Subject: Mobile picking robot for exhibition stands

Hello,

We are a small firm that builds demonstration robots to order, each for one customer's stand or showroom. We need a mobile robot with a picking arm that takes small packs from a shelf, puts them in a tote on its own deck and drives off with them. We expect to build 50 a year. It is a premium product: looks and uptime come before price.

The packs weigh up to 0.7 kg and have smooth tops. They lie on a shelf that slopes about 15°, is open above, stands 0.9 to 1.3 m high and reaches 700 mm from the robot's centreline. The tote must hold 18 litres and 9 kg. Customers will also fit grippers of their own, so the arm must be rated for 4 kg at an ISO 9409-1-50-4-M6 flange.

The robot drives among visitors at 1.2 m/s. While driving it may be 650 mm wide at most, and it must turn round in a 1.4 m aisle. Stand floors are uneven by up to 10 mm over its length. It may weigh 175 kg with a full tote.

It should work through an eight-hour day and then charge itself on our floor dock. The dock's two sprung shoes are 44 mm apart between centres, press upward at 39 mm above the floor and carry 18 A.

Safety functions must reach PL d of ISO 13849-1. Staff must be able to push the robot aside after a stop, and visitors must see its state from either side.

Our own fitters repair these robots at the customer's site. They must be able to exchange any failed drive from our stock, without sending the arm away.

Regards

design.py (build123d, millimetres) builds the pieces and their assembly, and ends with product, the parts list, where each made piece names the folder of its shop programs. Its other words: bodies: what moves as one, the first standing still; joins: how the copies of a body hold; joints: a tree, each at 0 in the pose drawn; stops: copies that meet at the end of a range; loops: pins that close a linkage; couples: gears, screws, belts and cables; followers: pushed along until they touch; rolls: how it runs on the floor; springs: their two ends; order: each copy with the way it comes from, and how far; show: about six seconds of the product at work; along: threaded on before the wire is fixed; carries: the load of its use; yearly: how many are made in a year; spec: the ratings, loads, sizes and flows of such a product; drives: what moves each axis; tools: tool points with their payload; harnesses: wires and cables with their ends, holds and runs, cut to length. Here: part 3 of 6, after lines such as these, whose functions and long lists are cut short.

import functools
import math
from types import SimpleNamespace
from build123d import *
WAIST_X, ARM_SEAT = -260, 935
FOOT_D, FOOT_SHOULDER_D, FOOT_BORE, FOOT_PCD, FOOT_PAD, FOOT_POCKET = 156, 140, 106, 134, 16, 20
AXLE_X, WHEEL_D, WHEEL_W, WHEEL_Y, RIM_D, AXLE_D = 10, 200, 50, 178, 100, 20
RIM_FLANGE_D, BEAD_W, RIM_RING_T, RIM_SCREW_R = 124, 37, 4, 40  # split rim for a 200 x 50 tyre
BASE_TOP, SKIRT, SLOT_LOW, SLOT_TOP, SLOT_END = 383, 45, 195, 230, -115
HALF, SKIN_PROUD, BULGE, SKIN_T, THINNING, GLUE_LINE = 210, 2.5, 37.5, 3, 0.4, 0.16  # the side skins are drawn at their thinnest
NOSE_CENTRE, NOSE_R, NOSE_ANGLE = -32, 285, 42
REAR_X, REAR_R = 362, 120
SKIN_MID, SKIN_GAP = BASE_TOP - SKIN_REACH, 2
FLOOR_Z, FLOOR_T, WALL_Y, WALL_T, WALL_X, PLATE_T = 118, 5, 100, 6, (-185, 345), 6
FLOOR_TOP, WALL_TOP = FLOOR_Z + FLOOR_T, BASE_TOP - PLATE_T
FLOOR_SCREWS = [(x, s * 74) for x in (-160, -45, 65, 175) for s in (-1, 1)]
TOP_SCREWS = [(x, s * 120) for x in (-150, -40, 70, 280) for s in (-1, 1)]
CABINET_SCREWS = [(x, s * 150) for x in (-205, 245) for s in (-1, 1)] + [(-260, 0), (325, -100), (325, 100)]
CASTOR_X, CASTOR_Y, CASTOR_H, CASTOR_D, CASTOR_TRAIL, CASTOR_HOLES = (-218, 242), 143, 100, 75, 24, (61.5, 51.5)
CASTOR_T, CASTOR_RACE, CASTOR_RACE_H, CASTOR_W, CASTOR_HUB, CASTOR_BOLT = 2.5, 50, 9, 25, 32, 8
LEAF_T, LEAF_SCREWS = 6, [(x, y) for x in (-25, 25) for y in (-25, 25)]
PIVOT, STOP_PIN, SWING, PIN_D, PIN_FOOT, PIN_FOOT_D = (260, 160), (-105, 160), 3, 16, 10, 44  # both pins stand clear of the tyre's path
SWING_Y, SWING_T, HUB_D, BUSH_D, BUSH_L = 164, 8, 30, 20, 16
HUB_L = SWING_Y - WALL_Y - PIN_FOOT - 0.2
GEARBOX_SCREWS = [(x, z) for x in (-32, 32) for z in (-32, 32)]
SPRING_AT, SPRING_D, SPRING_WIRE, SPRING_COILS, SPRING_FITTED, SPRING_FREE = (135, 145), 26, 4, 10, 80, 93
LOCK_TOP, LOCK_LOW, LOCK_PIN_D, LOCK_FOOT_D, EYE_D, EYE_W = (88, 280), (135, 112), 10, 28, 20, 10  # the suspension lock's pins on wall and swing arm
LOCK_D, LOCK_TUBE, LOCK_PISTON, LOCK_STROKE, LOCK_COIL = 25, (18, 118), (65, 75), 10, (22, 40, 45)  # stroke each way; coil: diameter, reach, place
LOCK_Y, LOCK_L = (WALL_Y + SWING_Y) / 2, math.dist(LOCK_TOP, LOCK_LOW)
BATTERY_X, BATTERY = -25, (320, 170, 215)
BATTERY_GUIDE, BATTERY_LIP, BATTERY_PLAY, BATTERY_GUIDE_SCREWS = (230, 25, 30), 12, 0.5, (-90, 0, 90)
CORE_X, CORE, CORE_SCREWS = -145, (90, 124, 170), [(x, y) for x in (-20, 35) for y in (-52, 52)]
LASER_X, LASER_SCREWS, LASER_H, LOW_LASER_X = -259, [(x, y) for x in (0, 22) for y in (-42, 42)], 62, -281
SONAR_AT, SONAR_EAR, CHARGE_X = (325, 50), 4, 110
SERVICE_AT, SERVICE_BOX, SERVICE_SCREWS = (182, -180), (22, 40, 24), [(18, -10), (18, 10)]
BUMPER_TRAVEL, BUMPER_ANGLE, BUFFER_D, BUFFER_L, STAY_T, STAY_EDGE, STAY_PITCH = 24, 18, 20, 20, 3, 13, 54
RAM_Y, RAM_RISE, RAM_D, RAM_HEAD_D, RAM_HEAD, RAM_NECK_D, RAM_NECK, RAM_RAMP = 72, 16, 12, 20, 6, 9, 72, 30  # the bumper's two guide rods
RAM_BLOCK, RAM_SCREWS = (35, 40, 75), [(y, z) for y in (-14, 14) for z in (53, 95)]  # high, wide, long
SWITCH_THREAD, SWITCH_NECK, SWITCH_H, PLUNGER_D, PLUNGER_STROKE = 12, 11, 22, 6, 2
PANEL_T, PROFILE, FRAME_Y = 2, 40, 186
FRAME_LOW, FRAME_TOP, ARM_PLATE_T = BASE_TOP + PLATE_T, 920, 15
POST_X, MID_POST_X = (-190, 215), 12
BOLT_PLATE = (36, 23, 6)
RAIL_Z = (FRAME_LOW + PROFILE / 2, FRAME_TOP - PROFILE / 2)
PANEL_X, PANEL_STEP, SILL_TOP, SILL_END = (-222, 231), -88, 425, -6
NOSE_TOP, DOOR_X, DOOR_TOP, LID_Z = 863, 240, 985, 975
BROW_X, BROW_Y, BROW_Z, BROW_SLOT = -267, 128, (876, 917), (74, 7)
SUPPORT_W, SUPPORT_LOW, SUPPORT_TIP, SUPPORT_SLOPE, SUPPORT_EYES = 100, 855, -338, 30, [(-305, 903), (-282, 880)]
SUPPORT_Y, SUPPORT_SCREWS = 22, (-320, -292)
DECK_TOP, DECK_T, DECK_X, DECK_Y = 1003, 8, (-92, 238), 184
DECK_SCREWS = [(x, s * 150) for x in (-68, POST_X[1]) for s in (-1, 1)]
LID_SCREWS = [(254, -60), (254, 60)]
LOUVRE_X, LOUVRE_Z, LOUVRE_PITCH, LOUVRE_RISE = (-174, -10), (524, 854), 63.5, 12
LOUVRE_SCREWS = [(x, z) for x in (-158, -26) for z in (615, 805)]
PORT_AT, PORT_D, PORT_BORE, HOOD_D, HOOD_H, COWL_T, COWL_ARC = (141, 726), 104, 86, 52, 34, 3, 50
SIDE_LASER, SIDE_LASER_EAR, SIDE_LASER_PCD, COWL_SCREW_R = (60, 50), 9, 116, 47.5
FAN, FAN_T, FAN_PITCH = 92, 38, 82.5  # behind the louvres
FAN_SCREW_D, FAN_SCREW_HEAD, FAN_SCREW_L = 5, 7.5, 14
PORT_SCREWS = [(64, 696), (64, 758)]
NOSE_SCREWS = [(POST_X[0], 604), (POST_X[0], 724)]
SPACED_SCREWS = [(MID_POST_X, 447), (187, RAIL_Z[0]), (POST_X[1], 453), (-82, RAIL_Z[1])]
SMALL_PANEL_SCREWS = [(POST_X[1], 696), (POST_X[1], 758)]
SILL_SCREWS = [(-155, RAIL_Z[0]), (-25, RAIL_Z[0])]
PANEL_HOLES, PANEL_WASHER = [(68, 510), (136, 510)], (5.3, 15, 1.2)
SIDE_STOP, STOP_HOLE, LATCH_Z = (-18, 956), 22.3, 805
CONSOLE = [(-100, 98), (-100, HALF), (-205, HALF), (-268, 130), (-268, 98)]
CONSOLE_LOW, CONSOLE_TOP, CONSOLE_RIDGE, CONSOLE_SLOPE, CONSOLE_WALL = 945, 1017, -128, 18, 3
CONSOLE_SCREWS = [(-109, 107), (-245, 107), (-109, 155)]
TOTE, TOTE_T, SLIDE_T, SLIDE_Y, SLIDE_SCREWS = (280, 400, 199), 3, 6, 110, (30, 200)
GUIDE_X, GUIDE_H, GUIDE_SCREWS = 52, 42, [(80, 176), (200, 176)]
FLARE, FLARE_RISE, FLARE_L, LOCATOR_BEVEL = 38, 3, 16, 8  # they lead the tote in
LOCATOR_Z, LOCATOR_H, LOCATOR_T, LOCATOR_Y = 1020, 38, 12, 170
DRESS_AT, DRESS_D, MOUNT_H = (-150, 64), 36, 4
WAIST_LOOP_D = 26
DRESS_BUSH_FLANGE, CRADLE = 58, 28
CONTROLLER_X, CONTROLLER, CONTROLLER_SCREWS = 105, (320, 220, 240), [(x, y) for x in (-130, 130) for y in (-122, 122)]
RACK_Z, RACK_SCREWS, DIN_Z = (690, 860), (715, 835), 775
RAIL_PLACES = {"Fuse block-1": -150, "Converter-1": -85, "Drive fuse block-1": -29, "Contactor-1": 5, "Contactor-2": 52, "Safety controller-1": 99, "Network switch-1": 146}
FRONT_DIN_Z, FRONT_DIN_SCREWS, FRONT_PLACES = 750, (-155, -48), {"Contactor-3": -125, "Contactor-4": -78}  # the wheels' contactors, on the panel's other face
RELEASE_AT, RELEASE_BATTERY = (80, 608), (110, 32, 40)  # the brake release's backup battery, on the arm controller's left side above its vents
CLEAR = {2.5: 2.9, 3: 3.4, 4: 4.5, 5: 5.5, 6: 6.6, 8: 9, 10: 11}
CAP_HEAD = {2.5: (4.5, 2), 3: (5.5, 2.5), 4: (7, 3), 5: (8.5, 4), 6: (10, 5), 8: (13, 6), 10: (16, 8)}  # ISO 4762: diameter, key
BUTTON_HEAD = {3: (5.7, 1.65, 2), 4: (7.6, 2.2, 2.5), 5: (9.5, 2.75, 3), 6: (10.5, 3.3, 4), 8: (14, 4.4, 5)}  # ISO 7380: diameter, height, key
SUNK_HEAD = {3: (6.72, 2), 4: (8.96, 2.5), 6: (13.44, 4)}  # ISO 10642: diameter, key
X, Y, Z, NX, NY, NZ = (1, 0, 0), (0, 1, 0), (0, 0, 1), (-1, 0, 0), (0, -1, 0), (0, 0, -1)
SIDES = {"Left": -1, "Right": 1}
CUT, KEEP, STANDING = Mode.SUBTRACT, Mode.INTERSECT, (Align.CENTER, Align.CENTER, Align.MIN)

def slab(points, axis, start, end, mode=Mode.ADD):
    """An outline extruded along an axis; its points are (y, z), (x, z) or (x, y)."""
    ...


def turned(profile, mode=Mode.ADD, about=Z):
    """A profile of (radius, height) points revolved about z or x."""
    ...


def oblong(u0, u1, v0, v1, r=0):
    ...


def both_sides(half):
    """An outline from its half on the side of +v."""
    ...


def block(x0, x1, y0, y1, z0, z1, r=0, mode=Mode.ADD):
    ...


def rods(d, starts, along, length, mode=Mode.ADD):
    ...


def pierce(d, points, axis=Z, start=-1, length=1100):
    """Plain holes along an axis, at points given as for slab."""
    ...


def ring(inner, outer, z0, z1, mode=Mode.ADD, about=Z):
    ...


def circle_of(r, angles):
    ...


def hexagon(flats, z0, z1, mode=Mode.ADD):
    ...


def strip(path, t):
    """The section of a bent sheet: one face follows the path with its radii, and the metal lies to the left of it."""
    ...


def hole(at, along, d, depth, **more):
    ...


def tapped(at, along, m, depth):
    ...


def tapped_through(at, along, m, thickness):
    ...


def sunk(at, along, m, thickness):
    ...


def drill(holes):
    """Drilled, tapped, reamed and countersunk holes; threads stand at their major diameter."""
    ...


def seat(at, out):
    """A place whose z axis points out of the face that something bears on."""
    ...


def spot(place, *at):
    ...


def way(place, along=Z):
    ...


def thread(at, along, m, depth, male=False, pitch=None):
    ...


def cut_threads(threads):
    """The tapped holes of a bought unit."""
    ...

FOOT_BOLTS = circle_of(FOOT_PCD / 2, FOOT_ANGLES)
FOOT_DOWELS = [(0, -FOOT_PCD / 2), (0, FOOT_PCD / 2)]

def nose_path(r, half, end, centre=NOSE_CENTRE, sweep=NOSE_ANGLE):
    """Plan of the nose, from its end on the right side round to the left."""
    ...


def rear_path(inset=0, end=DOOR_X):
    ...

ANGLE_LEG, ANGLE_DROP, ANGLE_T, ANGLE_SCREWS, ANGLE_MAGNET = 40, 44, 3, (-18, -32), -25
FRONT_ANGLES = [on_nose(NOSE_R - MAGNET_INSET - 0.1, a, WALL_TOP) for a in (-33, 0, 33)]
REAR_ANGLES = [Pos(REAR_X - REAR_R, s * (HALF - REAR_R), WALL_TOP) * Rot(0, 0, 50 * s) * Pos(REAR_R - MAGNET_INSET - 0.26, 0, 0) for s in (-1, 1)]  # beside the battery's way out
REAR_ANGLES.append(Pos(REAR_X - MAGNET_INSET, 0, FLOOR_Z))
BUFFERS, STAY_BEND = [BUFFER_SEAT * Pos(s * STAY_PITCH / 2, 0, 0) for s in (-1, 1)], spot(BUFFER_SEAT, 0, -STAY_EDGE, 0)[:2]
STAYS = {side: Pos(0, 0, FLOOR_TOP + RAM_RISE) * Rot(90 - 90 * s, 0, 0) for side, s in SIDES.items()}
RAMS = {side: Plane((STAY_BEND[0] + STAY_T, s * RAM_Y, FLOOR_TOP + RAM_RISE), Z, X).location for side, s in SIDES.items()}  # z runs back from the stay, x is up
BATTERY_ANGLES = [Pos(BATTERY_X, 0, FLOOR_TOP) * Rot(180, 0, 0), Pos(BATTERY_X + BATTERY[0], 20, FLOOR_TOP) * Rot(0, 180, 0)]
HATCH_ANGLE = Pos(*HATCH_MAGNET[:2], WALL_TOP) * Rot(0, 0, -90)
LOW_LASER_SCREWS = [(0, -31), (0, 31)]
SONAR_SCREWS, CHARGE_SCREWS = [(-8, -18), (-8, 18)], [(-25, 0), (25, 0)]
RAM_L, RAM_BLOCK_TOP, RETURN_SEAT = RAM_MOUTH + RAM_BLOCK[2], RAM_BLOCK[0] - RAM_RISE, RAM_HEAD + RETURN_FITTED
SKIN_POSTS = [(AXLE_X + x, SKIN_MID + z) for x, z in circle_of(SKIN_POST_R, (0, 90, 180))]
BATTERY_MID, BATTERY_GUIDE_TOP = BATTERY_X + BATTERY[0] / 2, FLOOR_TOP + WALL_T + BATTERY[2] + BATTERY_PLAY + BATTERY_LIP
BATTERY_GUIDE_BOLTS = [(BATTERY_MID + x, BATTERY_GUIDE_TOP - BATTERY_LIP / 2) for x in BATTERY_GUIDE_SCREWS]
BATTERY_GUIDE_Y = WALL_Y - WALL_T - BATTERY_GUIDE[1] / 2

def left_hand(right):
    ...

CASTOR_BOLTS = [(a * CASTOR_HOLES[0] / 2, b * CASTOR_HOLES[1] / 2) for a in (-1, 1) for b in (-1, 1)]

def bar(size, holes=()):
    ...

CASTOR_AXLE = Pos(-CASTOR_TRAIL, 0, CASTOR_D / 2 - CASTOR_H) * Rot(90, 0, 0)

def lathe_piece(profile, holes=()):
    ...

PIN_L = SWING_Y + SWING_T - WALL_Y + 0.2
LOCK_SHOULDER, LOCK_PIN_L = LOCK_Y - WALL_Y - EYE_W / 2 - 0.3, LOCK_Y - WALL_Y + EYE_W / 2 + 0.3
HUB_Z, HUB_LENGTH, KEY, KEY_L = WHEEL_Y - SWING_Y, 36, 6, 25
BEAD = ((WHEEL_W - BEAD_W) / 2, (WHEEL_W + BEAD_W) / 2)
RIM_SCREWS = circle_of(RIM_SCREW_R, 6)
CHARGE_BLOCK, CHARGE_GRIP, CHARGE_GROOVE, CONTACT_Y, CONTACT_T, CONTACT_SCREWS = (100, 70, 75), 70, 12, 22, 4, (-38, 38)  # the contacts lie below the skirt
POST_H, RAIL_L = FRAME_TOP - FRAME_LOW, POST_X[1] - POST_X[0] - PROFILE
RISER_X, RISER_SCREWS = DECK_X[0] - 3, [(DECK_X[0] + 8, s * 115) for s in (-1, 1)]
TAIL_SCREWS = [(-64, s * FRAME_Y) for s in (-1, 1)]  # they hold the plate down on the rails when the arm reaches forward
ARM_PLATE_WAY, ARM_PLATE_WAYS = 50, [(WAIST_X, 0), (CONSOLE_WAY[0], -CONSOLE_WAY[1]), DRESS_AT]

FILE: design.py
CROSS_BAR, CROSS_BAR_X = (70, 400, ARM_PLATE_T), POST_X[1] + 15
CROSS_BAR_HOLES = ([hole((POST_X[1] - CROSS_BAR_X, s * FRAME_Y, 0), Z, CLEAR[8], 19) for s in (-1, 1)]
                   + [tapped_through((x - CROSS_BAR_X, y, ARM_PLATE_T), NZ, m, ARM_PLATE_T) for m, at in ((6, DECK_SCREWS[2:]), (4, LID_SCREWS)) for x, y in at])


def make_cross_bar():
    return bar(CROSS_BAR, CROSS_BAR_HOLES)


BROW_SCREW_Z, NOSE_LID_SCREW_X = 890, -290
SUPPORT_HEEL = SUPPORT_TIP + (FRAME_TOP - SUPPORT_LOW) * math.tan(math.radians(SUPPORT_SLOPE))
SUPPORT_HOLES = [h for s in (-1, 1) for h in (
    *[tapped((x, s * SUPPORT_Y, FRAME_TOP), NZ, 6, 12) for x in SUPPORT_SCREWS], tapped((BROW_X, s * SUPPORT_Y, BROW_SCREW_Z), NX, 5, 12),
    tapped((NOSE_LID_SCREW_X, s * SUPPORT_Y, SUPPORT_LOW), Z, 5, 11), *[hole((x, s * SUPPORT_W / 2, z), (0, -s, 0), 10, 12) for x, z in SUPPORT_EYES])]


def make_foot_support():
    """A solid wedge under the arm plate's nose; it carries the brow and the nose lid."""
    with BuildPart() as part:
        slab([(SUPPORT_TIP, FRAME_TOP), (SUPPORT_HEEL, SUPPORT_LOW), (BROW_X, SUPPORT_LOW), (BROW_X, FRAME_TOP)], Y, -SUPPORT_W / 2, SUPPORT_W / 2)
        drill(SUPPORT_HOLES)
    return part.part


# ======== Cabinet: panels

FLANGE_END = POST_X[0] + 16


def make_brow():
    with BuildPart() as part:
        slab(strip(both_sides([(FLANGE_END, HALF - PANEL_T), (PANEL_X[0], HALF - PANEL_T, 5), (BROW_X, BROW_Y, 5)]), PANEL_T), Z, *BROW_Z)
        pierce(6, [(POST_X[0], RAIL_Z[1])], Y, -HALF)
        pierce(CLEAR[5], [(s * SUPPORT_Y, BROW_SCREW_Z) for s in (-1, 1)], X, BROW_X, 5)
        pierce(12, [(s * 100, 896) for s in (-1, 1)], X, BROW_X, 5)
        for s in (-1, 1):  # an air slot along the top of each cheek
            front, back = Vector(BROW_X, s * BROW_Y, BROW_Z[1]), Vector(PANEL_X[0], s * (HALF - PANEL_T), BROW_Z[1])
            with Locations(Plane((front + back) / 2, back - front, Z)):
                Box(BROW_SLOT[0], 4 * PANEL_T, 2 * BROW_SLOT[1], mode=CUT)
    return part.part


def make_nose_panel():
    path = nose_path(NOSE_R, HALF - PANEL_T, FLANGE_END)
    with BuildPart() as part:
        slab(strip(path, PANEL_T), Z, BASE_TOP + 0.5, NOSE_TOP)
        block(-214, 0, -HALF, HALF, 0, SILL_TOP, mode=CUT)
        pierce(6, NOSE_SCREWS, Y, -HALF)
    return part.part


def make_nose_lid():
    with BuildPart() as part:
        slab(nose_path(NOSE_R - 3, HALF - 5, -212), Z, SUPPORT_LOW - SKIN_T, SUPPORT_LOW)
        block(WAIST_X - 20, 0, -22, 22, 0, FRAME_TOP, 20, CUT)
        pierce(CLEAR[5], [(NOSE_LID_SCREW_X, s * SUPPORT_Y) for s in (-1, 1)])
    return part.part


LATCH_SCREWS = [(POST_X[1], LATCH_Z + z) for z in (-10, 10)]
BROW_SCREWS = [(POST_X[0], RAIL_Z[1])]
LOUVRE_MID = sum(LOUVRE_X) / 2
FAN_AT, FAN_HOLES = (LOUVRE_MID, sum(LOUVRE_Z) / 2), circle_of(FAN_PITCH / math.sqrt(2), (45, 135, 225, 315))
FAN_SCREWS = [(FAN_AT[0] + x, FAN_AT[1] + z) for x, z in FAN_HOLES]


def side_panel_holes(s):
    return [hole((x, s * HALF, z), (0, -s, 0), CLEAR[FAN_SCREW_D], PANEL_T + 2, countersink=FAN_SCREW_HEAD) for x, z in FAN_SCREWS]


@functools.cache
def make_right_side_panel():
    x = MID_POST_X
    with BuildPart() as part:
        slab(strip([(HALF, FRAME_LOW + 1), (HALF, DECK_TOP, 10), (DECK_Y + 1, DECK_TOP)], PANEL_T), X, *PANEL_X)
        slab(oblong(-300, PANEL_STEP, ARM_SEAT, 1100, 4), Y, 0, HALF, CUT)
        slab([(-300, 0), (SILL_END + 2, 0), (SILL_END + 2, 473), (x + 3, 518), (x + 3, 926, 2.9), (x - 3, 926, 2.9), (x - 3, 520), (x, 517), (SILL_END, 474), (SILL_END, SILL_TOP), (-300, SILL_TOP)], Y, 0, HALF, CUT)
        pierce(FAN - 3, [FAN_AT], Y)
        for z in (516, 955):
            slab(oblong(PANEL_X[1] - 18, 300, z - 4, z + 4, 3), Y, 0, HALF, CUT)
        pierce(PORT_D, [PORT_AT], Y)
        pierce(12, PANEL_HOLES, Y)
        pierce(CLEAR[5], NOSE_SCREWS + BROW_SCREWS + SPACED_SCREWS, Y)
        pierce(CLEAR[4], PORT_SCREWS + SMALL_PANEL_SCREWS + LATCH_SCREWS, Y)
        pierce(CLEAR[3], LOUVRE_SCREWS, Y)
        drill(side_panel_holes(1))
    return part.part


def make_left_side_panel():
    with BuildPart() as part:
        add(left_hand(make_right_side_panel()))
        pierce(STOP_HOLE, [SIDE_STOP], Y, -HALF)
    return part.part


def make_sill():
    with BuildPart() as part:
        slab(oblong(POST_X[0] + 2, SILL_END - 1, FRAME_LOW + 1, SILL_TOP - 2, 2), Y, 0, 2 * PANEL_T)
        pierce(CLEAR[5], SILL_SCREWS, Y)
    return part.part


def make_corner_pad():
    with BuildPart() as part:
        slab(oblong(-213, POST_X[0] + 1, FRAME_LOW + 1, SILL_TOP - 1, 2), Y, 0, 2 * PANEL_T)
    return part.part


def make_louvre():
    """It stands out along +y from the panel's face, about its own middle."""
    half, (low, top) = (LOUVRE_X[1] - LOUVRE_X[0]) / 2, LOUVRE_Z
    steps = [(low + top) / 2 + k * LOUVRE_PITCH for k in (-1.5, -0.5, 0.5, 1.5)]
    with BuildPart() as part:
        slab([(0, low), (2, low)] + [p for z in steps for p in ((6, z - 4), (LOUVRE_RISE, z + 8))] + [(2, top), (0, top)], X, -half, half)
        for x in (-half, half - 4):
            slab([(0, low), (2, low), (LOUVRE_RISE, low + 35), (LOUVRE_RISE, top - 35), (2, top), (0, top)], X, x, x + 4)
        block(-58, 58, 0, 4, steps[0], steps[-1], mode=CUT)
        for z in steps:
            block(8 - half, half - 8, 0, LOUVRE_RISE, z, z + 5, mode=CUT)
        pierce(2.4, [(x - LOUVRE_MID, z) for x, z in LOUVRE_SCREWS], Y, 0, 8.2)
    return part.part


SIDE_LASER_HOLES, COWL_HOLES = circle_of(SIDE_LASER_PCD / 2, (45, 135, 225, 315)), circle_of(COWL_SCREW_R, (-25, 25))

SIDE_LASER_SCREWS, COWL_SCREWS = ([(PORT_AT[0] + x, PORT_AT[1] + z) for x, z in holes] for holes in (SIDE_LASER_HOLES, COWL_HOLES))
SIDE_LASER_THREADS = [thread((x, y, 0), NZ, 3, SIDE_LASER_EAR) for x, y in SIDE_LASER_HOLES]


def port_plate_holes(s):
    return [sunk((x, PANEL_T * (s > 0), z), (0, -s, 0), 3, PANEL_T) for x, z in SIDE_LASER_SCREWS]


def port_plate(s):
    x, z = PORT_AT
    with BuildPart() as part:
        slab(oblong(x - 89, x + 86, z - 60, z + 60, 5), Y, 0, PANEL_T)
        pierce(PORT_BORE, [PORT_AT], Y)
        pierce(CLEAR[3], COWL_SCREWS, Y)
        pierce(CLEAR[4], PORT_SCREWS + SMALL_PANEL_SCREWS, Y)
        drill(port_plate_holes(s))
    return part.part


def make_left_port_plate():
    return port_plate(SIDES["Left"])


def make_right_port_plate():
    return port_plate(SIDES["Right"])


def make_side_laser():
    """Its hood stands out through the port and scans an upright plane beside the robot, for shelves and table tops."""
    wide, deep = SIDE_LASER
    with BuildPart() as part:
        block(-wide / 2, wide / 2, -wide / 2, wide / 2, -deep, 0, 6)
        with BuildSketch():
            Circle(PORT_BORE / 2 + 1)
            for angle in (45, -45):
                SlotCenterToCenter(SIDE_LASER_PCD, 10, angle)
        extrude(amount=-SIDE_LASER_EAR)
        turned([(0, 0), (wide / 2 + 2, 0), (wide / 2 + 2, 6), (wide / 2, 6), (HOOD_D / 2, HOOD_H, 3), (0, HOOD_H)])
        cut_threads(SIDE_LASER_THREADS)
    return part.part


def make_laser_cowl():
    """It shields the hood from behind and from the side, and leaves the view ahead, up and down free."""
    r, roof = PORT_D / 2 - 0.5, HOOD_H + 1
    with BuildPart() as part:
        ring(PORT_BORE + 1, 2 * r, PANEL_T, roof)
        slab([(0, 0)] + circle_of(2 * r, (-COWL_ARC, COWL_ARC)), Z, 0, roof, KEEP)
        with BuildSketch(Plane.XY.offset(roof)):
            Circle(r)
            Rectangle(r, 2 * r, align=(Align.MAX, Align.CENTER), mode=CUT)
            Circle(HOOD_D / 2 - 8)
        extrude(amount=COWL_T)
        pierce(2.4, COWL_HOLES, Z, PANEL_T, 9)
    return part.part


def make_fan_screw():
    with BuildPart() as part:
        turned(shank(FAN_SCREW_D, FAN_SCREW_L) + [(FAN_SCREW_D / 2, (FAN_SCREW_D - FAN_SCREW_HEAD) / 2), (FAN_SCREW_HEAD / 2, 0), (0, 0)])
        block(-1.8, 1.8, -0.4, 0.4, -2, 0, mode=CUT)
        block(-0.4, 0.4, -1.8, 1.8, -2, 0, mode=CUT)
    return part.part


def make_fan():
    with BuildPart() as part:
        block(-FAN / 2, FAN / 2, -FAN / 2, FAN / 2, 0, FAN_T, 5)
        ring(38, FAN - 3, 0, FAN_T, CUT)
        with Locations(*[Rot(0, 0, 360 * k / 7) * Pos(31, 0, FAN_T / 2) * Rot(25, 0, 0) for k in range(7)]):
            Box(28, 1.5, 30)
        pierce(4.3, FAN_HOLES)
    return part.part


LATCH_HOOK = DOOR_X + 7


def make_rear_door():
    with BuildPart() as part:
        slab(strip(rear_path(), PANEL_T), Z, BASE_TOP + 0.5, DOOR_TOP)
        slab(oblong(LATCH_HOOK - 0.05, LATCH_HOOK + 5, LATCH_Z - 7, LATCH_Z + 7), Y, -HALF, HALF, CUT)
        for z in range(470, 600, 25):
            slab(oblong(-65, 65, z, z + 8, 3.5), X, REAR_X - 5, REAR_X, CUT)  # vents
    return part.part


def make_door_lid():
    with BuildPart() as part:
        slab(rear_path(PANEL_T + 0.1), Z, LID_Z, LID_Z + PANEL_T)
        pierce(5, LID_SCREWS)
    return part.part


JAMB_W, JAMB_T, DOOR_SEAL_T = 10, 8, 3


def make_door_jamb():
    return bar((JAMB_W, JAMB_T, POST_H))


def make_door_seal():
    return bar((JAMB_W, DOOR_SEAL_T, POST_H))  # the door's wing springs over it and squeezes it by a third against the jamb


def make_latch():
    """A toggle latch, closed; z stands out of the panel and x = 0 is the post's middle."""
    hook = LATCH_HOOK - POST_X[1]
    with BuildPart() as part:
        block(-8, 8, -15, 15, 0, 1.5, 3)
        slab([(-20, 2.5), (-8, 1.5), (12, 1.5), (12, 3), (hook, 3), (hook, -4), (hook + 2, -4), (hook + 2, 5, 1.5), (14, 6), (10, 11, 3), (-20, 6, 2)], Y, -5.5, 5.5)
        pierce(CLEAR[4], [(0, z - LATCH_Z) for _, z in LATCH_SCREWS])
    return part.part


# ======== Cabinet: consoles, deck and tote

def inset(points, t):
    """A polygon that runs anticlockwise, drawn t further in."""
    return [p[:2] for p in strip([points[-1], *points, points[0]], t)[len(points) + 3:-1]][::-1]


SLOPE = Pos(CONSOLE_RIDGE, -154, CONSOLE_TOP) * Rot(0, -CONSOLE_SLOPE, 0)
CONSOLE_STOP, OPERATOR_SCREWS, OPERATOR_PLUG = (-22, 24), [(-12, -38), (-125, 36)], (-68, 18)


@functools.cache
def make_right_console():
    roof = lambda t: [(0, 0), (0, CONSOLE_TOP - t), (CONSOLE_RIDGE, CONSOLE_TOP - t), (CONSOLE_RIDGE - 200, CONSOLE_TOP - t - 200 * math.tan(math.radians(CONSOLE_SLOPE))), (CONSOLE_RIDGE - 200, 0)]
    with BuildPart() as room:
        slab(inset(CONSOLE, CONSOLE_WALL), Z, CONSOLE_LOW, CONSOLE_TOP)
        slab(roof(CONSOLE_WALL / math.cos(math.radians(CONSOLE_SLOPE))), Y, 0, 300, KEEP)
        for x, y in CONSOLE_SCREWS:
            block(x - 7, x + 7, y - 7, y + 7, CONSOLE_LOW, CONSOLE_LOW + 14, 2, CUT)
    with BuildPart() as part:
        slab([(x, y, 3) for x, y in CONSOLE], Z, CONSOLE_LOW, CONSOLE_TOP)
        slab(roof(0), Y, 0, 300, KEEP)
        add(room.part, mode=CUT)
        pierce(2.4, CONSOLE_SCREWS, Z, CONSOLE_LOW, 10)
    return part.part


def make_left_console():
    with BuildPart() as part:
        add(left_hand(make_right_console()))
        rods(STOP_HOLE + 0.2, [spot(SLOPE, *CONSOLE_STOP, -5), spot(SLOPE, *OPERATOR_PLUG, -5)], way(SLOPE), 8, CUT)
        rods(CLEAR[4], [spot(SLOPE, x, y, -5) for x, y in OPERATOR_SCREWS], way(SLOPE), 8, CUT)
    return part.part


def make_console_plinth():
    with BuildPart() as part:
        slab([(x, y, 3) for x, y in inset(CONSOLE, 2.5)], Z, 0, CONSOLE_LOW - ARM_SEAT)
        slab([(-120, 116, 5), (-120, 197, 5), (-200, 197, 5), (-250, 130, 5), (-238, 116, 5)], Z, 0, 20, CUT)
        pierce(7.5, CONSOLE_SCREWS)
    return part.part


OPERATOR_THREADS = [thread((x, y, 0), Z, 4, 6) for x, y in OPERATOR_SCREWS]
OPERATOR_SCREEN = oblong(-112, -52, 6, 42, 2)


def make_operator_panel():
    with BuildPart() as part:
        slab([(-3, -47, 4), (-3, -1, 3), (-46, -1, 8), (-46, 50, 3), (-140, 50, 4), (-140, 27, 6), (-78, -47, 6)], Z, 0, 8)
        slab(OPERATOR_SCREEN, Z, 7, 8, CUT)
        rods(14, [(x, -30, 8) for x in (-28, -48, -68)], Z, 3)  # on, off, brake release
        rods(16, [(-86, -11, 8)], Z, 5)  # key switch
        rods(16, [(*OPERATOR_PLUG, -6)], Z, 6)
        cut_threads(OPERATOR_THREADS)
    return part.part


def make_operator_screen():
    with BuildPart() as part:
        slab(OPERATOR_SCREEN, Z, 7, 8)
    return part.part


def make_riser():
    with BuildPart() as part:
        slab(strip([(RISER_X, DECK_TOP), (RISER_X, ARM_SEAT, 4), (RISER_X + 19, ARM_SEAT)], PANEL_T), Y, 4 - HALF, HALF - 4)
        pierce(CLEAR[4], RISER_SCREWS)
    return part.part


LOCATOR_X = -2 - LOCATOR_T
LOCATOR_FEET, LOCATOR_SCREWS = [(-20, -6.5), (-20, 6.5)], (LOCATOR_Z + 7, LOCATOR_Z + 21)
DECK_HOLES = ([sunk((x, y, DECK_TOP), NZ, 6, DECK_T + 1) for x, y in DECK_SCREWS]
              + [tapped_through((x, s * y, DECK_TOP), NZ, 4, DECK_T) for s in (-1, 1)
                 for x, y in GUIDE_SCREWS + [(x, SLIDE_Y) for x in SLIDE_SCREWS] + [(LOCATOR_X + x, LOCATOR_Y + y) for x, y in LOCATOR_FEET]])


def make_deck():
    with BuildPart() as part:
        block(*DECK_X, -DECK_Y, DECK_Y, DECK_TOP - DECK_T, DECK_TOP, 3)
        for y in (-135, 45):
            block(-46, -28, y, y + 90, 0, DECK_TOP, 8.5, CUT)
        drill(DECK_HOLES)
    return part.part


def make_dress_bush():
    """It grips the sleeve's end in the arm plate, below the sweep of the shoulder."""
    bore, flange, r = WAIST_LOOP_D / 2, DRESS_BUSH_FLANGE / 2, ARM_PLATE_WAY / 2 + 0.02
    return lathe_piece([(bore, 5, 5), (flange, 5, 2), (flange, 0), (r, 0), (r, -ARM_PLATE_T), (r - 0.8, -ARM_PLATE_T - 2), (bore, -ARM_PLATE_T - 2, 3)])


SLIDE = (SLIDE_SCREWS[1] + SLIDE_SCREWS[0], 30, SLIDE_T)
SLIDE_HOLES = [sunk((x - SLIDE[0] / 2, 0, SLIDE_T), NZ, 4, SLIDE_T) for x in SLIDE_SCREWS]


def make_tote_slide():
    return bar(SLIDE, SLIDE_HOLES)


GUIDE_Y, TRIM_X = TOTE[1] / 2 + 5, (77, 216)


def flare(face):
    """The section of a lip that leans out from the top of a guide's outer face."""
    knee = DECK_TOP + GUIDE_H + FLARE_RISE
    (up, out), = circle_of(FLARE_L, [FLARE])
    return strip([(face, knee - FLARE_RISE), (face, knee, PANEL_T), (face + out, knee + up)], PANEL_T)


@functools.cache
def make_right_tote_guide():
    rear, top = TOTE[0] + 4, DECK_TOP + GUIDE_H
    with BuildPart() as part:
        slab(strip([(rear, 165), (rear, GUIDE_Y, 6), (GUIDE_X, GUIDE_Y)], PANEL_T), Z, DOOR_TOP + 3, top)
        block(GUIDE_X, PANEL_X[1] + 6, GUIDE_Y - PANEL_T, GUIDE_Y, DOOR_TOP, DECK_TOP + 12, mode=CUT)
        slab(oblong(PANEL_X[1], PANEL_X[1] + 6, DECK_TOP, DECK_TOP + 26, 2.5), Y, GUIDE_Y - PANEL_T, GUIDE_Y, CUT)
        slab(strip([(166, DECK_TOP), (GUIDE_Y, DECK_TOP, 4), (GUIDE_Y, DECK_TOP + 12)], PANEL_T), X, GUIDE_X, PANEL_X[1])
        slab(flare(GUIDE_Y), X, *TRIM_X)
        slab(flare(rear), Y, 165, GUIDE_Y - 14)
        pierce(CLEAR[4], GUIDE_SCREWS)
        pierce(8, [(x, DECK_TOP + 29) for x in (95, 205)], Y)
    return part.part


def make_left_tote_guide():
    return left_hand(make_right_tote_guide())


def make_edge_trim():
    with BuildPart() as part:
        slab(oblong(-2.5, 2.5, -5, 3, 1), X, *TRIM_X)
        block(*TRIM_X, -PANEL_T / 2, PANEL_T / 2, -5, 0, mode=CUT)
    return part.part


LOCATOR_SECTION = [(-LOCATOR_T / 2, 0), (LOCATOR_T / 2, 0), (LOCATOR_T / 2, LOCATOR_H - 1.5 * LOCATOR_BEVEL), (LOCATOR_T / 2 - LOCATOR_BEVEL, LOCATOR_H), (-LOCATOR_T / 2, LOCATOR_H)]
LOCATOR_HOLES = [tapped_through((-LOCATOR_T / 2, s * LOCATOR_Y, z - LOCATOR_Z), X, 4, LOCATOR_T) for s in (-1, 1) for z in LOCATOR_SCREWS]


def make_tote_locator():
    with BuildPart() as part:
        slab(LOCATOR_SECTION, Y, -GUIDE_Y, GUIDE_Y)
        drill(LOCATOR_HOLES)
    return part.part


def make_locator_bracket():
    with BuildPart() as part:
        slab(strip([(-28, DECK_TOP), (0, DECK_TOP, 4), (0, LOCATOR_Z + LOCATOR_H)], PANEL_T), Y, -14, 14)
        pierce(CLEAR[4], LOCATOR_FEET)
        pierce(CLEAR[4], [(0, z) for z in LOCATOR_SCREWS], X, -5)
    return part.part


def make_tote():
    # The corners are closed by hot-air welds, drawn as their root gaps
    (long, wide, high), r = TOTE, 2 * TOTE_T
    with BuildPart() as part:
        slab(strip([(0, high), (0, 0, r), (long, 0, r), (long, high)], TOTE_T), Y, r + 2 - wide / 2, wide / 2 - r - 2)
        slab(strip([(-wide / 2, high), (-wide / 2, 0, r), (wide / 2, 0, r), (wide / 2, high)], TOTE_T), X, r + 2, long - r - 2)
        for x in (0, long - TOTE_T):  # the walls meet above the corner reliefs
            block(x, x + TOTE_T, -wide / 2, wide / 2, r + 2, high)
        for y in (-wide / 2, wide / 2 - TOTE_T):
            block(TOTE_T + 0.4, long - TOTE_T - 0.4, y, y + TOTE_T, r + 2, high)
    return part.part


# ======== Cabinet: electrics

def make_arm_controller():
    long, wide, high = CONTROLLER
    with BuildPart() as part:
        block(-long / 2, long / 2, -wide / 2, wide / 2, 0, high, 5)
        block(15 - long / 2, long / 2 - 15, -wide / 2 - 22, wide / 2 + 22, 0, 3, 5)
        for y in (-wide / 2, wide / 2 - 3):
            for z in range(60, 200, 24):
                block(-110, 110, y, y + 3, z, z + 8, mode=CUT)  # vents
        pierce(CLEAR[5], CONTROLLER_SCREWS)
    return part.part


RACK_X, RACK_T, DIN_SCREWS = POST_X[1] + PROFILE / 2, 5, (-FRAME_Y, FRAME_Y)
RACK_HOLES = [tapped_through((RACK_X, y, z), X, 5, RACK_T) for z, screws in ((DIN_Z, DIN_SCREWS), (FRONT_DIN_Z, FRONT_DIN_SCREWS)) for y in screws]


def make_mounting_panel():
    with BuildPart() as part:
        slab(oblong(-197, 197, *RACK_Z, 5), X, RACK_X, RACK_X + RACK_T)
        pierce(CLEAR[5], [(s * FRAME_Y, z) for s in (-1, 1) for z in RACK_SCREWS], X)
        drill(RACK_HOLES)
    return part.part


def make_din_rail(screws):
    """Top-hat rail 35 x 7.5, EN 60715."""
    with BuildPart() as part:
        slab(strip([(6.5, 17.5), (6.5, 13.5), (0, 13.5), (0, -13.5), (6.5, -13.5), (6.5, -17.5)], 1), Y, screws[0] - 9, screws[1] + 9)
        pierce(CLEAR[5], [(y, 0) for y in screws], X)
    return part.part


def make_rail_unit(wide, high, deep):
    with BuildPart() as part:
        slab(both_sides([(4, high / 2), (0.7 * deep, high / 2), (0.7 * deep, high / 2 - 12), (deep + 4, high / 2 - 12, 3)]), Y, -wide / 2, wide / 2)
        slab(both_sides([(0, 18.5), (4, 18.5), (6, 17), (6.5, 17), (6.5, 17.5), (7.5, 17.5)]), Y, -wide, wide, CUT)
    return part.part


STOP_D, STOP_COLLAR, STOP_COLLAR_H, STOP_HEAD, STOP_HEAD_H, STOP_RISE = 22, 29.5, 11, 40, 19, 39
STOP_NECK, STOP_NUT, STOP_NUT_H, STOP_DEEP, STOP_BLOCK = 13, 29, 6, 47, (10, 38)


def make_stop_body():
    with BuildPart() as part:
        Cylinder(STOP_COLLAR / 2, STOP_COLLAR_H, align=STANDING)
        fillet(part.edges().group_by(Axis.Z)[-1], 1.2)
        ring(0, STOP_D, -STOP_NECK, 0)
        ring(0, 0.82 * STOP_D + 0.3, STOP_COLLAR_H - 6, STOP_COLLAR_H, CUT)
    return part.part


def make_stop_head():
    with BuildPart() as part:
        ring(0, STOP_HEAD, STOP_RISE - STOP_HEAD_H, STOP_RISE)
        fillet(part.edges().group_by(Axis.Z)[-1], STOP_HEAD_H / 2)
        fillet(part.edges().group_by(Axis.Z)[0], 1.5)
        ring(0, 0.82 * STOP_D, STOP_COLLAR_H - 0.8, STOP_RISE - 2.8)
        with BuildSketch(Plane.XY.offset(STOP_RISE)):  # arrows that show the way to turn
            for a in (0, 120, 240):
                SlotArc(CenterArc((0, 0), 0.19 * STOP_HEAD, a, 60), 0.035 * STOP_HEAD)
            with PolarLocations(0.19 * STOP_HEAD, 3):
                RegularPolygon(0.07 * STOP_HEAD, 3, rotation=30)
        extrude(amount=-0.7, mode=CUT)
    return part.part


def make_stop_nut():
    with BuildPart() as part:
        ring(STOP_D, STOP_NUT, -PANEL_T - STOP_NUT_H, -PANEL_T)
        pierce(0.1 * STOP_NUT, circle_of(STOP_NUT / 2, 12), Z, -STOP_NECK)
    return part.part


def make_stop_contacts():
    wide, long = STOP_BLOCK
    with BuildPart() as part:
        block(-STOP_COLLAR / 2, STOP_COLLAR / 2, -STOP_COLLAR / 2, STOP_COLLAR / 2, -STOP_NECK - 6, -STOP_NECK, 2)
        with Locations((0, 0, -STOP_DEEP)):
            with GridLocations(wide, 0, 2, 1):
                Box(wide - 0.3, long, STOP_DEEP - STOP_NECK - 6, align=STANDING)
            with GridLocations(wide, long, 2, 2), Locations((0, 0, 8)):
                Box(4.5, 12, 4.5, mode=CUT)  # the wires go in at the blocks' ends
            with GridLocations(wide, long - 10, 2, 2):  # sunk terminal screws
                Cylinder(3.25, 6, mode=CUT)
                with Locations((0, 0, 1)):
                    Cylinder(2.75, 2.4, align=STANDING)
                    Box(5.5, 1, 1.6, mode=CUT)
    return part.part


# ======== Standard parts

def shank(m, length):
    return [(0, -length), (0.4 * m, -length), (m / 2, 0.1 * m - length)]


def make_cap_screw(m, length):
    head, key = CAP_HEAD[m]
    with BuildPart() as part:
        turned(shank(m, length) + [(m / 2, 0), (head / 2, 0), (head / 2, m), (0, m)])
        hexagon(key, 0.45 * m, m, CUT)
    return part.part


def make_button_screw(m, length):
    head, high, key = BUTTON_HEAD[m]
    with BuildPart() as part:
        turned(shank(m, length) + [(m / 2, 0), (head / 2, 0), (head / 2, 0.2 * high), (0.39 * head, 0.7 * high), (0.65 * key, high), (0, high)])
        hexagon(key, 0.3 * high, high, CUT)
    return part.part


def make_sunk_screw(m, length):
    head, key = SUNK_HEAD[m]
    with BuildPart() as part:
        turned(shank(m, length) + [(m / 2, (m - head) / 2), (head / 2, 0), (0, 0)])
        hexagon(key, -0.44 * m, 0, CUT)
    return part.part


def make_set_screw(m, length):
    with BuildPart() as part:
        turned(shank(m, length) + [(m / 2, 0), (0, 0)])
        hexagon(0.45 * m, -0.5 * m, 0, CUT)
    return part.part


def make_tapping_screw(d, length):
    with BuildPart() as part:
        turned(shank(d, length) + [(d / 2, 0), (2.8, 0), (2.8, 2.2, 1.2), (0, 2.2)])
        block(-1.5, 1.5, -0.35, 0.35, 1, 3, mode=CUT)
        block(-0.35, 0.35, -1.5, 1.5, 1, 3, mode=CUT)
    return part.part


def make_nut(m, flats, high):
    with BuildPart() as part:
        hexagon(flats, 0, high)
        pierce(m, [(0, 0)])
    return part.part


def make_tie_mount():
    with BuildPart() as part:
        block(-9.5, 9.5, -9.5, 9.5, 0, 1.4, 2)
        block(-4.5, 4.5, -2.5, 2.5, 0, MOUNT_H)
        block(-2.5, 2.5, -3, 3, 1.4, MOUNT_H - 1, mode=CUT)
    return part.part


def make_slot_nut(m):
    """z = 0 is the profile's face, and x runs along the slot. Its sprung ball bears on the slot's floor and keeps it where it is put."""
    with BuildPart() as part:
        block(-6, 6, -7.5, 7.5, -8.3, -4.3)
        block(-6, 6, -3.85, 3.85, -4.3, -1.5)
        block(3.2, 6, -2.5, 2.5, -11, -8.3)
        with Locations((4.6, 0, -11)):
            Sphere(1.23)
        pierce(m, [(0, 0)], Z, -9)
    return part.part


STANDOFF = {3: (5.5, 6, 7), 4: (7, 8, 8), 6: (10, 10, 12)}  # across flats, stud, depth of thread


def standoff_threads(m, length):
    return [thread((0, 0, 0), NZ, m, STANDOFF[m][1], male=True), thread((0, 0, length), NZ, m, STANDOFF[m][2])]


def make_standoff(m, length):
    with BuildPart() as part:
        hexagon(STANDOFF[m][0], 0, length)
        ring(0, m, -STANDOFF[m][1], 0)
        cut_threads(standoff_threads(m, length))
    return part.part


# ======== Where each copy stands, and the order in which it is fitted

PLACES, BODIES = {}, {"base": []}
ORDER, JOINS, JOINTS, STOPS, LOOPS, COUPLES, FOLLOWERS, DRIVES, SPRINGS, WHEELS = ([] for _ in range(10))


def put(name, place=Location(), body="base"):
    PLACES.setdefault(name, []).append(place)
    BODIES.setdefault(body, []).append(f"{name}-{len(PLACES[name])}")
    return BODIES[body][-1]


def step(steps, copies, source=None, travel=60, **more):
    steps.append({"put": list(copies), **({"from": list(source), "travel": travel} if source else {}), **more})


def fit(steps, name, place=Location(), source=None, travel=60, body="base", join=None, **more):
    """One copy comes in; join is the copy that it is joined to, and how."""
    copy = put(name, place, body)
    step(steps, [copy], source, travel, **more)
    if join:
        JOINS.append([copy, *join])
    return copy


def fasten(steps, name, places, body="base", travel=None):
    """Screws and the like, each along its own axis. Those in metal threads go in with medium thread locker."""
    rows = {}
    for place in places:
        rows.setdefault(tuple(way(place)), []).append(put(name, place, body))
    for source, copies in rows.items():
        step(steps, copies, source, travel or float(name.rpartition("x")[2]) + 2)
    return [copy for copies in rows.values() for copy in copies]


def bring(steps, name, group, source, travel):
    """A sub-assembly that was built aside."""
    steps.append({"group": name, "steps": group})
    step(steps, ["@" + name], source, travel)


def hinge(name, on, moves, at, axis, **more):
    JOINTS.append({"name": name, "type": "hinge", "on": on, "moves": moves, "at": list(at), "axis": list(axis), **more})


def slide(name, on, moves, at, axis, travel, stops, **more):
    """stops: the two copies that meet at each end of its travel."""
    JOINTS.append({"name": name, "type": "slide", "on": on, "moves": moves, "at": list(at), "axis": list(axis), "range": list(travel), **more})
    STOPS.extend({"joint": name, "at": end, "between": list(between)} for end, between in zip(travel, stops))


def above(points, z, at=(0, 0)):
    return [Pos(at[0] + x, at[1] + y, z) for x, y in points]


def below(points, z, at=(0, 0)):
    return [place * Rot(180, 0, 0) for place in above(points, z, at)]


def beside(points, y, out):
    return [Pos(x, y, z) * Rot(-90 * out, 0, 0) for x, z in points]


def fit_angles(steps, places):
    copies = [fit(steps, "Angle bracket", place, way(place, NZ), 30) for place in places]
    fasten(steps, "Button screw M4x8", [place * Pos(x, 0, -ANGLE_T) * Rot(180, 0, 0) for place in places for x in ANGLE_SCREWS])
    return copies


def fit_chassis():
    fit(ORDER, "Chassis floor")
    for side, s in SIDES.items():
        wall = []
        fit(wall, f"{side} chassis wall")
        fasten(wall, "Suspension pin", beside([PIVOT, STOP_PIN], s * WALL_Y, s), travel=20)
        fasten(wall, "Lock pin", beside([LOCK_TOP], s * WALL_Y, s), travel=20)
        fasten(wall, "Button screw M8x16", beside([PIVOT, STOP_PIN, LOCK_TOP], s * (WALL_Y - WALL_T), -s))
        fasten(wall, "Skin post", [Plane((x, s * WALL_Y, z), (x - AXLE_X, 0, z - SKIN_MID), (0, s, 0)).location for x, z in SKIN_POSTS], travel=20)
        fasten(wall, "Button screw M6x12", beside(SKIN_POSTS, s * (WALL_Y - WALL_T), -s))
        bring(ORDER, f"{side.lower()} wall", wall, Z, 40)
    fasten(ORDER, "Sunk screw M6x16", above(FLOOR_SCREWS, FLOOR_TOP + WALL_T))
    fasten(ORDER, "Nut M6", below(FLOOR_SCREWS, FLOOR_Z), travel=12)
    for name, x, screws in (("Core", CORE_X, CORE_SCREWS), ("Safety laser", LASER_X, LASER_SCREWS)):
        fit(ORDER, name, Pos(x, 0, FLOOR_TOP), Z, 280)
        fasten(ORDER, "Button screw M5x12", below(screws, FLOOR_Z, (x, 0)))
    fit(ORDER, "Low laser", Pos(LOW_LASER_X, 0, FLOOR_Z), NZ, 30)
    fasten(ORDER, "Button screw M4x8", below(LOW_LASER_SCREWS, FLOOR_Z - 3, (LOW_LASER_X, 0)))
    low = FLOOR_Z - CHARGE_BLOCK[2]
    fit(ORDER, "Charging block", Pos(CHARGE_X, 0, low), NZ, 30)
    fasten(ORDER, "Cap screw M5x75", below(CHARGE_SCREWS, FLOOR_Z - CHARGE_GRIP, (CHARGE_X, 0)))
    for s in (-1, 1):
        sonar = (SONAR_AT[0], s * SONAR_AT[1])
        fit(ORDER, "Sonar pair", Pos(*sonar, FLOOR_Z), NZ, 30)
        fasten(ORDER, "Button screw M4x8", below(SONAR_SCREWS, FLOOR_Z - SONAR_EAR, sonar))
        fit(ORDER, "Charging contact", Pos(CHARGE_X, s * CONTACT_Y, low), NZ, 20)
        fasten(ORDER, "Sunk screw M4x16", below([(x, 0) for x in CONTACT_SCREWS], low - CONTACT_T, (CHARGE_X, s * CONTACT_Y)))
        fit(ORDER, "Battery guide", Pos(BATTERY_MID, s * BATTERY_GUIDE_Y, BATTERY_GUIDE_TOP - BATTERY_GUIDE[2]) * Rot(0, 0, 90 - 90 * s), Z, 60)
        fasten(ORDER, "Button screw M5x16", beside(BATTERY_GUIDE_BOLTS, s * WALL_Y, s))
    fit_angles(ORDER, BATTERY_ANGLES[:1])


def fit_bumper_guides():
    for side, ram in RAMS.items():
        unit, switch, mounts = [], f"{side.lower()} bumper switch", [STAYS[side] * place for place in BUFFERS]
        rod = fit(unit, "Bumper rod", ram, body="bumper")
        fit(unit, "Bumper stay", STAYS[side], NX, 20, "bumper")
        fasten(unit, "Button screw M6x12", [ram * p for p in below([(0, 0)], -STAY_T)], "bumper")
        fasten(unit, "Rubber mount", mounts, "bumper", 20)
        fasten(unit, "Button screw M6x8", [place * p for place in mounts for p in below([(0, 0)], -STAY_T)], "bumper")
        spring = fit(unit, "Bumper spring", ram * Pos(0, 0, RAM_HEAD), X, RAM_L)
        guide = fit(unit, "Bumper guide", ram, X, RAM_L)
        washer = fit(unit, "Large washer M5", ram * Pos(0, 0, RAM_L), X, 10, "bumper")
        fasten(unit, "Button screw M5x8", [ram * Pos(0, 0, RAM_L + PANEL_WASHER[2])], "bumper")
        top = Pos(*spot(ram, RAM_BLOCK_TOP, 0, RAM_NECK))
        parts = [put("Bumper switch", top), put("Bumper switch plunger", top, switch)]
        step(unit, parts, Z, 20)
        bring(ORDER, f"{side.lower()} bumper guide", unit, Z, 120)
        fasten(ORDER, "Cap screw M5x40", [Pos(*spot(ram, RAM_BLOCK_TOP, y, z)) for y, z in RAM_SCREWS])
        slide(switch, "base", switch, top.position, Z, (0, PLUNGER_STROKE), [])
        FOLLOWERS.append({"joint": switch, "between": [parts[1], rod], "toward": -1})
        SPRINGS.append({"copy": spring, "from": ["base", spot(ram, 0, 0, RETURN_SEAT)], "to": ["bumper", spot(ram, 0, 0, RAM_HEAD)]})
    slide("bumper", "base", "bumper", spot(ram, 0, 0, RAM_NECK), X, (0, BUMPER_TRAVEL), [(washer, guide), (rod, guide)])


def fit_castors():
    for end, x in zip(("front", "rear"), CASTOR_X):
        leaf = []
        fit(leaf, "Castor leaf", Pos(x, 0, CASTOR_H))
        for side, s in SIDES.items():
            name, top = f"{end} {side.lower()} castor", Pos(x, s * CASTOR_Y, CASTOR_H) * Rot(0, 0, 180)
            parts, axle = [put("Castor plate", top), put("Castor fork", top, name + " fork"), put("Castor wheel", top, name + " wheel")], top * CASTOR_AXLE
            step(leaf, parts, NZ, 20)
            fasten(leaf, "Button screw M8x16", [top * p for p in above(CASTOR_BOLTS, LEAF_T)])
            for place, (_, y) in zip(below(CASTOR_BOLTS, -CASTOR_T), CASTOR_BOLTS):
                step(leaf, [put("Nut M8", top * place)], path=[[0, 0, -12], [0, -1.5 * y, 0]])
            hinge(name + " swivel", "base", name + " fork", top.position, Z)
            hinge(name + " wheel", name + " fork", name + " wheel", axle.position, Y)
            WHEELS.append([name + " wheel", parts[2]])
        fit(ORDER, "Leaf block", Pos(x, 0, CASTOR_H + LEAF_T), NZ)
        bring(ORDER, end + " castors", leaf, NZ, 60)
        fasten(ORDER, "Cap screw M5x25", below(LEAF_SCREWS, CASTOR_H, (x, 0)))


SPRING_LOW = WALL_TOP - SPRING_FITTED
AXLES = {side: Plane((AXLE_X, s * SWING_Y, WHEEL_D / 2), (-s, 0, 0), (0, s, 0)).location for side, s in SIDES.items()}
LOCKS = {side: Plane((LOCK_TOP[0], s * LOCK_Y, LOCK_TOP[1]), Y, (LOCK_LOW[0] - LOCK_TOP[0], 0, LOCK_LOW[1] - LOCK_TOP[1])).location for side, s in SIDES.items()}


def retain_eye(steps, pin, body):
    fasten(steps, "Large washer M5", [pin * Pos(0, 0, LOCK_PIN_L)], body, 20)
    fasten(steps, "Button screw M5x8", [pin * Pos(0, 0, LOCK_PIN_L + PANEL_WASHER[2])], body)

def fit_drive_unit(side, s):
    unit, out, axle, arm, wheel = [], (0, s, 0), AXLES[side], f"{side.lower()} swing arm", f"{side.lower()} wheel"
    spring_at, inner = Pos(SPRING_AT[0], s * SPRING_AT[1], SPRING_LOW), beside([PIVOT], s * (SWING_Y - HUB_L), s)[0]
    plate = fit(unit, "Swing arm", Pos(0, s * (SWING_Y + SWING_T / 2) - SWING_T / 2, 0), body=arm)
    hub = fit(unit, "Pivot hub", inner, (0, -s, 0), 20, arm, (plate, "weld"))  # MAG fillets
    spring_seat = fit(unit, "Spring seat", spring_at, (0, -s, 0), 20, arm, (plate, "weld"))
    fit(unit, "Spring peg", spring_at, Z, 30, arm, (spring_seat, "press"))
    fit(unit, "Pivot bush", inner, (0, -s, 0), 20, arm, (hub, "press"))
    fit(unit, "Pivot bush", inner * Pos(0, 0, HUB_L + SWING_T - BUSH_L), out, 20, arm, (hub, "press"))
    motor = [put("Gear motor", axle, arm), put("Gear motor shaft", axle, wheel)]
    step(unit, motor, (0, -s, 0), 70)
    fasten(unit, "Button screw M8x20", [axle * p for p in above(GEARBOX_SCREWS, SWING_T)], arm)
    fit(unit, "Key", axle * Pos(AXLE_D / 2 - 0.5, 0, HUB_Z + 3), way(axle, X), 10, wheel)
    fit(unit, "Wheel hub", axle * Pos(0, 0, HUB_Z), out, 50, wheel)
    tyre = fit(unit, "Tyre", axle * Pos(0, 0, HUB_Z), out, 60, wheel)
    fit(unit, "Rim ring", axle * Pos(0, 0, HUB_Z + BEAD[1]), out, 20, wheel)
    fasten(unit, "Button screw M5x16", [axle * p for p in above(RIM_SCREWS, HUB_Z + BEAD[1] + RIM_RING_T)], wheel)
    fit(unit, "Large washer M8", axle * Pos(0, 0, HUB_Z + HUB_LENGTH), out, 30, wheel)
    fasten(unit, "Button screw M8x16", [axle * Pos(0, 0, HUB_Z + HUB_LENGTH + 2)], wheel)
    pins, lock = beside([LOCK_LOW], s * SWING_Y, -s) + beside([LOCK_TOP], s * WALL_Y, s), f"{side.lower()} lock"
    fasten(unit, "Lock pin", pins[:1], arm, 70)
    fasten(unit, "Button screw M8x20", beside([LOCK_LOW], s * (SWING_Y + SWING_T), s), arm)
    strut = [put("Suspension lock", LOCKS[side], lock), put("Suspension lock rod", LOCKS[side], lock + " rod")]
    step(unit, strut, (0, -s, 0), 50)
    retain_eye(unit, pins[0], arm)
    bring(ORDER, f"{side.lower()} drive unit", unit, out, 140)
    retain_eye(ORDER, pins[1], "base")
    fasten(ORDER, "Large washer M8", beside([PIVOT, STOP_PIN], s * (WALL_Y + PIN_L), s), travel=60)
    fasten(ORDER, "Button screw M8x16", beside([PIVOT, STOP_PIN], s * (WALL_Y + PIN_L + 2), s))
    spring = fit(ORDER, "Suspension spring", spring_at, Z, 100)
    name = f"{side.lower()} suspension"
    hinge(name, "base", arm, inner.position, Y, range=[-SWING, SWING])
    hinge(wheel, arm, wheel, axle.position, Y)
    hinge(lock + " eye", "base", lock, LOCKS[side].position, Y)
    slide(lock + " stroke", lock, lock + " rod", spot(LOCKS[side], 0, 0, LOCK_PISTON[1]), way(LOCKS[side]), (-LOCK_STROKE, LOCK_STROKE), [])
    LOOPS.append({"between": [lock + " rod", arm], "at": spot(LOCKS[side], 0, 0, LOCK_L), "axis": list(Y)})
    STOPS.extend({"joint": name, "at": end, "between": [plate, f"Suspension pin-{3 + s}"]} for end in (-SWING, SWING))
    SPRINGS.append({"copy": spring, "from": ["base", spot(spring_at, 0, 0, SPRING_FITTED)], "to": [arm, spot(spring_at, 0, 0, 0)]})
    DRIVES.append({"joint": wheel, "by": motor, "rated": 12, "peak": 20, "speed": 780, "brake": True})
    WHEELS.append([wheel, tyre])


def fit_battery():
    battery = fit(ORDER, "Battery", Pos(BATTERY_X, 0, FLOOR_TOP + WALL_T), X, 420)
    JOINS.extend([battery, f"{side} chassis wall-1", "rests"] for side in SIDES)
    fit_angles(ORDER, BATTERY_ANGLES[1:])


def fit_top_plate():
    top = []
    plate = fit(top, "Top plate")
    for s in (-1, 1):
        fit(top, "Spring peg", Pos(SPRING_AT[0], s * SPRING_AT[1], WALL_TOP) * Rot(180, 0, 0), NZ, 20, join=(plate, "press"))
    angles = fit_angles(top, FRONT_ANGLES + REAR_ANGLES[:2])
    fit(top, "Service socket", Pos(*SERVICE_AT, WALL_TOP), NZ, 30)
    fasten(top, "Button screw M4x8", below(SERVICE_SCREWS, WALL_TOP - 3, SERVICE_AT))
    keeper = fit_angles(top, [HATCH_ANGLE])
    bring(ORDER, "top plate", top, Z, 60)
    fasten(ORDER, "Sunk screw M6x12", above(TOP_SCREWS, BASE_TOP))
    return angles + fit_angles(ORDER, REAR_ANGLES[2:]) + keeper


def slot_nuts(steps, s, screws, along):
    """Nuts slide along the outer slot to their screws, the furthest first."""
    for m, (x, z) in sorted(screws, key=lambda screw: screw[1][along == Z]):
        fit(steps, f"Slot nut M{m}", Plane((x, s * (FRAME_Y + PROFILE / 2), z), along, (0, s, 0)).location, along, 540)


def frame_bolts(steps, places):
    for place in places:
        fit(steps, "Bolt plate", place, way(place), 20)
    fasten(steps, "Cap screw M8x65", [place * Pos(0, 0, BOLT_PLATE[2]) for place in places])


def fit_frame():
    frame = []
    fit(frame, "Cabinet floor")
    screws = [(5, at) for at in NOSE_SCREWS + BROW_SCREWS + SPACED_SCREWS + SILL_SCREWS] + [(4, at) for at in SMALL_PANEL_SCREWS + LATCH_SCREWS]
    for side, s in SIDES.items():
        half, y = [], s * FRAME_Y
        fit(half, "Middle post", Pos(MID_POST_X, y, FRAME_LOW + PROFILE))
        slot_nuts(half, s, [n for n in screws if n[1][0] == MID_POST_X], Z)
        for z, source in zip(RAIL_Z, (NZ, Z)):
            fit(half, "Rail", Pos(POST_X[0] + PROFILE / 2, y, z) * Rot(0, 90, 0), source, 20)
        frame_bolts(half, [Pos(MID_POST_X, y, FRAME_TOP)])
        slot_nuts(half, s, [n for n in screws if n[1][0] not in (*POST_X, MID_POST_X)], X)
        fit(half, "Slot nut M6", Pos(*TAIL_SCREWS[s > 0], FRAME_TOP), NX, 130)
        for x, out in zip(POST_X, (NX, X)):
            fit(half, "Post", Pos(x, y, FRAME_LOW), out, 20)
        slot_nuts(half, s, [n for n in screws if n[1][0] in POST_X], Z)
        for z in RACK_SCREWS:
            fit(half, "Slot nut M5", Plane((RACK_X, y, z), Z, X).location, Z, 240)
        frame_bolts(half, [Plane((x + out[0] * PROFILE / 2, y, z), Z, out).location for x, out in zip(POST_X, (NX, X)) for z in RAIL_Z])
        bring(frame, f"{side.lower()} side frame", half, Z, 20)
        fasten(frame, "Button screw M8x20", below([(x, y) for x in POST_X], BASE_TOP))
        fasten(frame, "Cap screw M8x60", below([(MID_POST_X, y)], BASE_TOP))
    bring(ORDER, "cabinet frame", frame, Z, 30)
    fasten(ORDER, "Button screw M6x12", above(CABINET_SCREWS, FRAME_LOW))


def fit_electrics():
    fit(ORDER, "Arm controller", Pos(CONTROLLER_X, 0, FRAME_LOW), Z, 560)
    fasten(ORDER, "Button screw M5x8", above(CONTROLLER_SCREWS, FRAME_LOW + 3, (CONTROLLER_X, 0)))
    rack, x = [], RACK_X + RACK_T
    fit(rack, "Mounting panel")
    rail = fit(rack, "DIN rail", Pos(x, 0, DIN_Z), X, 20)
    fasten(rack, "Button screw M5x8", [seat((x + 1, y, DIN_Z), X) for y in DIN_SCREWS])
    for copy, y in RAIL_PLACES.items():
        fit(rack, copy.rpartition("-")[0], Pos(x, y, DIN_Z), X, 30, join=(rail, "snap"))
    rail = fit(rack, "Short DIN rail", Pos(RACK_X, 0, FRONT_DIN_Z) * Rot(0, 180, 0), NX, 20)
    fasten(rack, "Button screw M5x8", [seat((RACK_X - 1, y, FRONT_DIN_Z), NX) for y in FRONT_DIN_SCREWS])
    for y in FRONT_PLACES.values():
        fit(rack, "Contactor", Pos(RACK_X, y, FRONT_DIN_Z) * Rot(0, 180, 0), NX, 30, join=(rail, "snap"))
    bring(ORDER, "rail units", rack, X, 130)
    fasten(ORDER, "Button screw M5x12", [seat((x, s * FRAME_Y, z), X) for s in (-1, 1) for z in RACK_SCREWS])
    fit(ORDER, "Release battery", Pos(RELEASE_AT[0], -(CONTROLLER[1] + RELEASE_BATTERY[1]) / 2, RELEASE_AT[1] - RELEASE_BATTERY[2] / 2), NY, 20, join=("Arm controller-1", "glue"))  # on foam tape


def fit_stop_button(steps, place, panel):
    step(steps, [put("Stop button body", place), put("Stop button head", place)], way(place), 30)
    fit(steps, "Stop button nut", place * Pos(0, 0, PANEL_T - panel), way(place, NZ), 20)
    fit(steps, "Stop button contacts", place, way(place, NZ), 8)


def fit_arm_plate():
    head = []
    plate = fit(head, "Arm plate")
    for x, y in FOOT_DOWELS:
        fit(head, "Dowel 6x16", Pos(WAIST_X + x, y, ARM_SEAT - 10), Z, 20, join=(plate, "press"))
    fit(head, "Dress bush", DRESS_BUSH, Z, 25, join=(plate, "press"))
    fit(head, "Foot support", source=NZ, travel=20)
    fasten(head, "Sunk screw M6x25", [Pos(x, s * SUPPORT_Y, ARM_SEAT) for x in SUPPORT_SCREWS for s in (-1, 1)])
    fit(head, "Brow", source=NZ)
    fasten(head, "Button screw M5x12", [seat((BROW_X + PANEL_T, s * SUPPORT_Y, BROW_SCREW_Z), X) for s in (-1, 1)])
    fit(head, "Nose lid", source=NZ, travel=20)
    fasten(head, "Button screw M5x12", below([(NOSE_LID_SCREW_X, s * SUPPORT_Y) for s in (-1, 1)], SUPPORT_LOW - SKIN_T))
    bring(ORDER, "arm plate", head, NX, 180)
    fit(ORDER, "Cross bar", Pos(CROSS_BAR_X, 0, FRAME_TOP), Z, 20)
    fasten(ORDER, "Cap screw M8x30", [Pos(x, s * FRAME_Y, ARM_SEAT) for x in POST_X for s in (-1, 1)])
    fasten(ORDER, "Cap screw M6x25", above(TAIL_SCREWS, ARM_SEAT))
    fit(ORDER, "Foot", Pos(WAIST_X, 0, ARM_SEAT), Z, 30)
    fasten(ORDER, "Cap screw M10x30", above(FOOT_BOLTS, ARM_SEAT + FOOT_PAD, (WAIST_X, 0)))
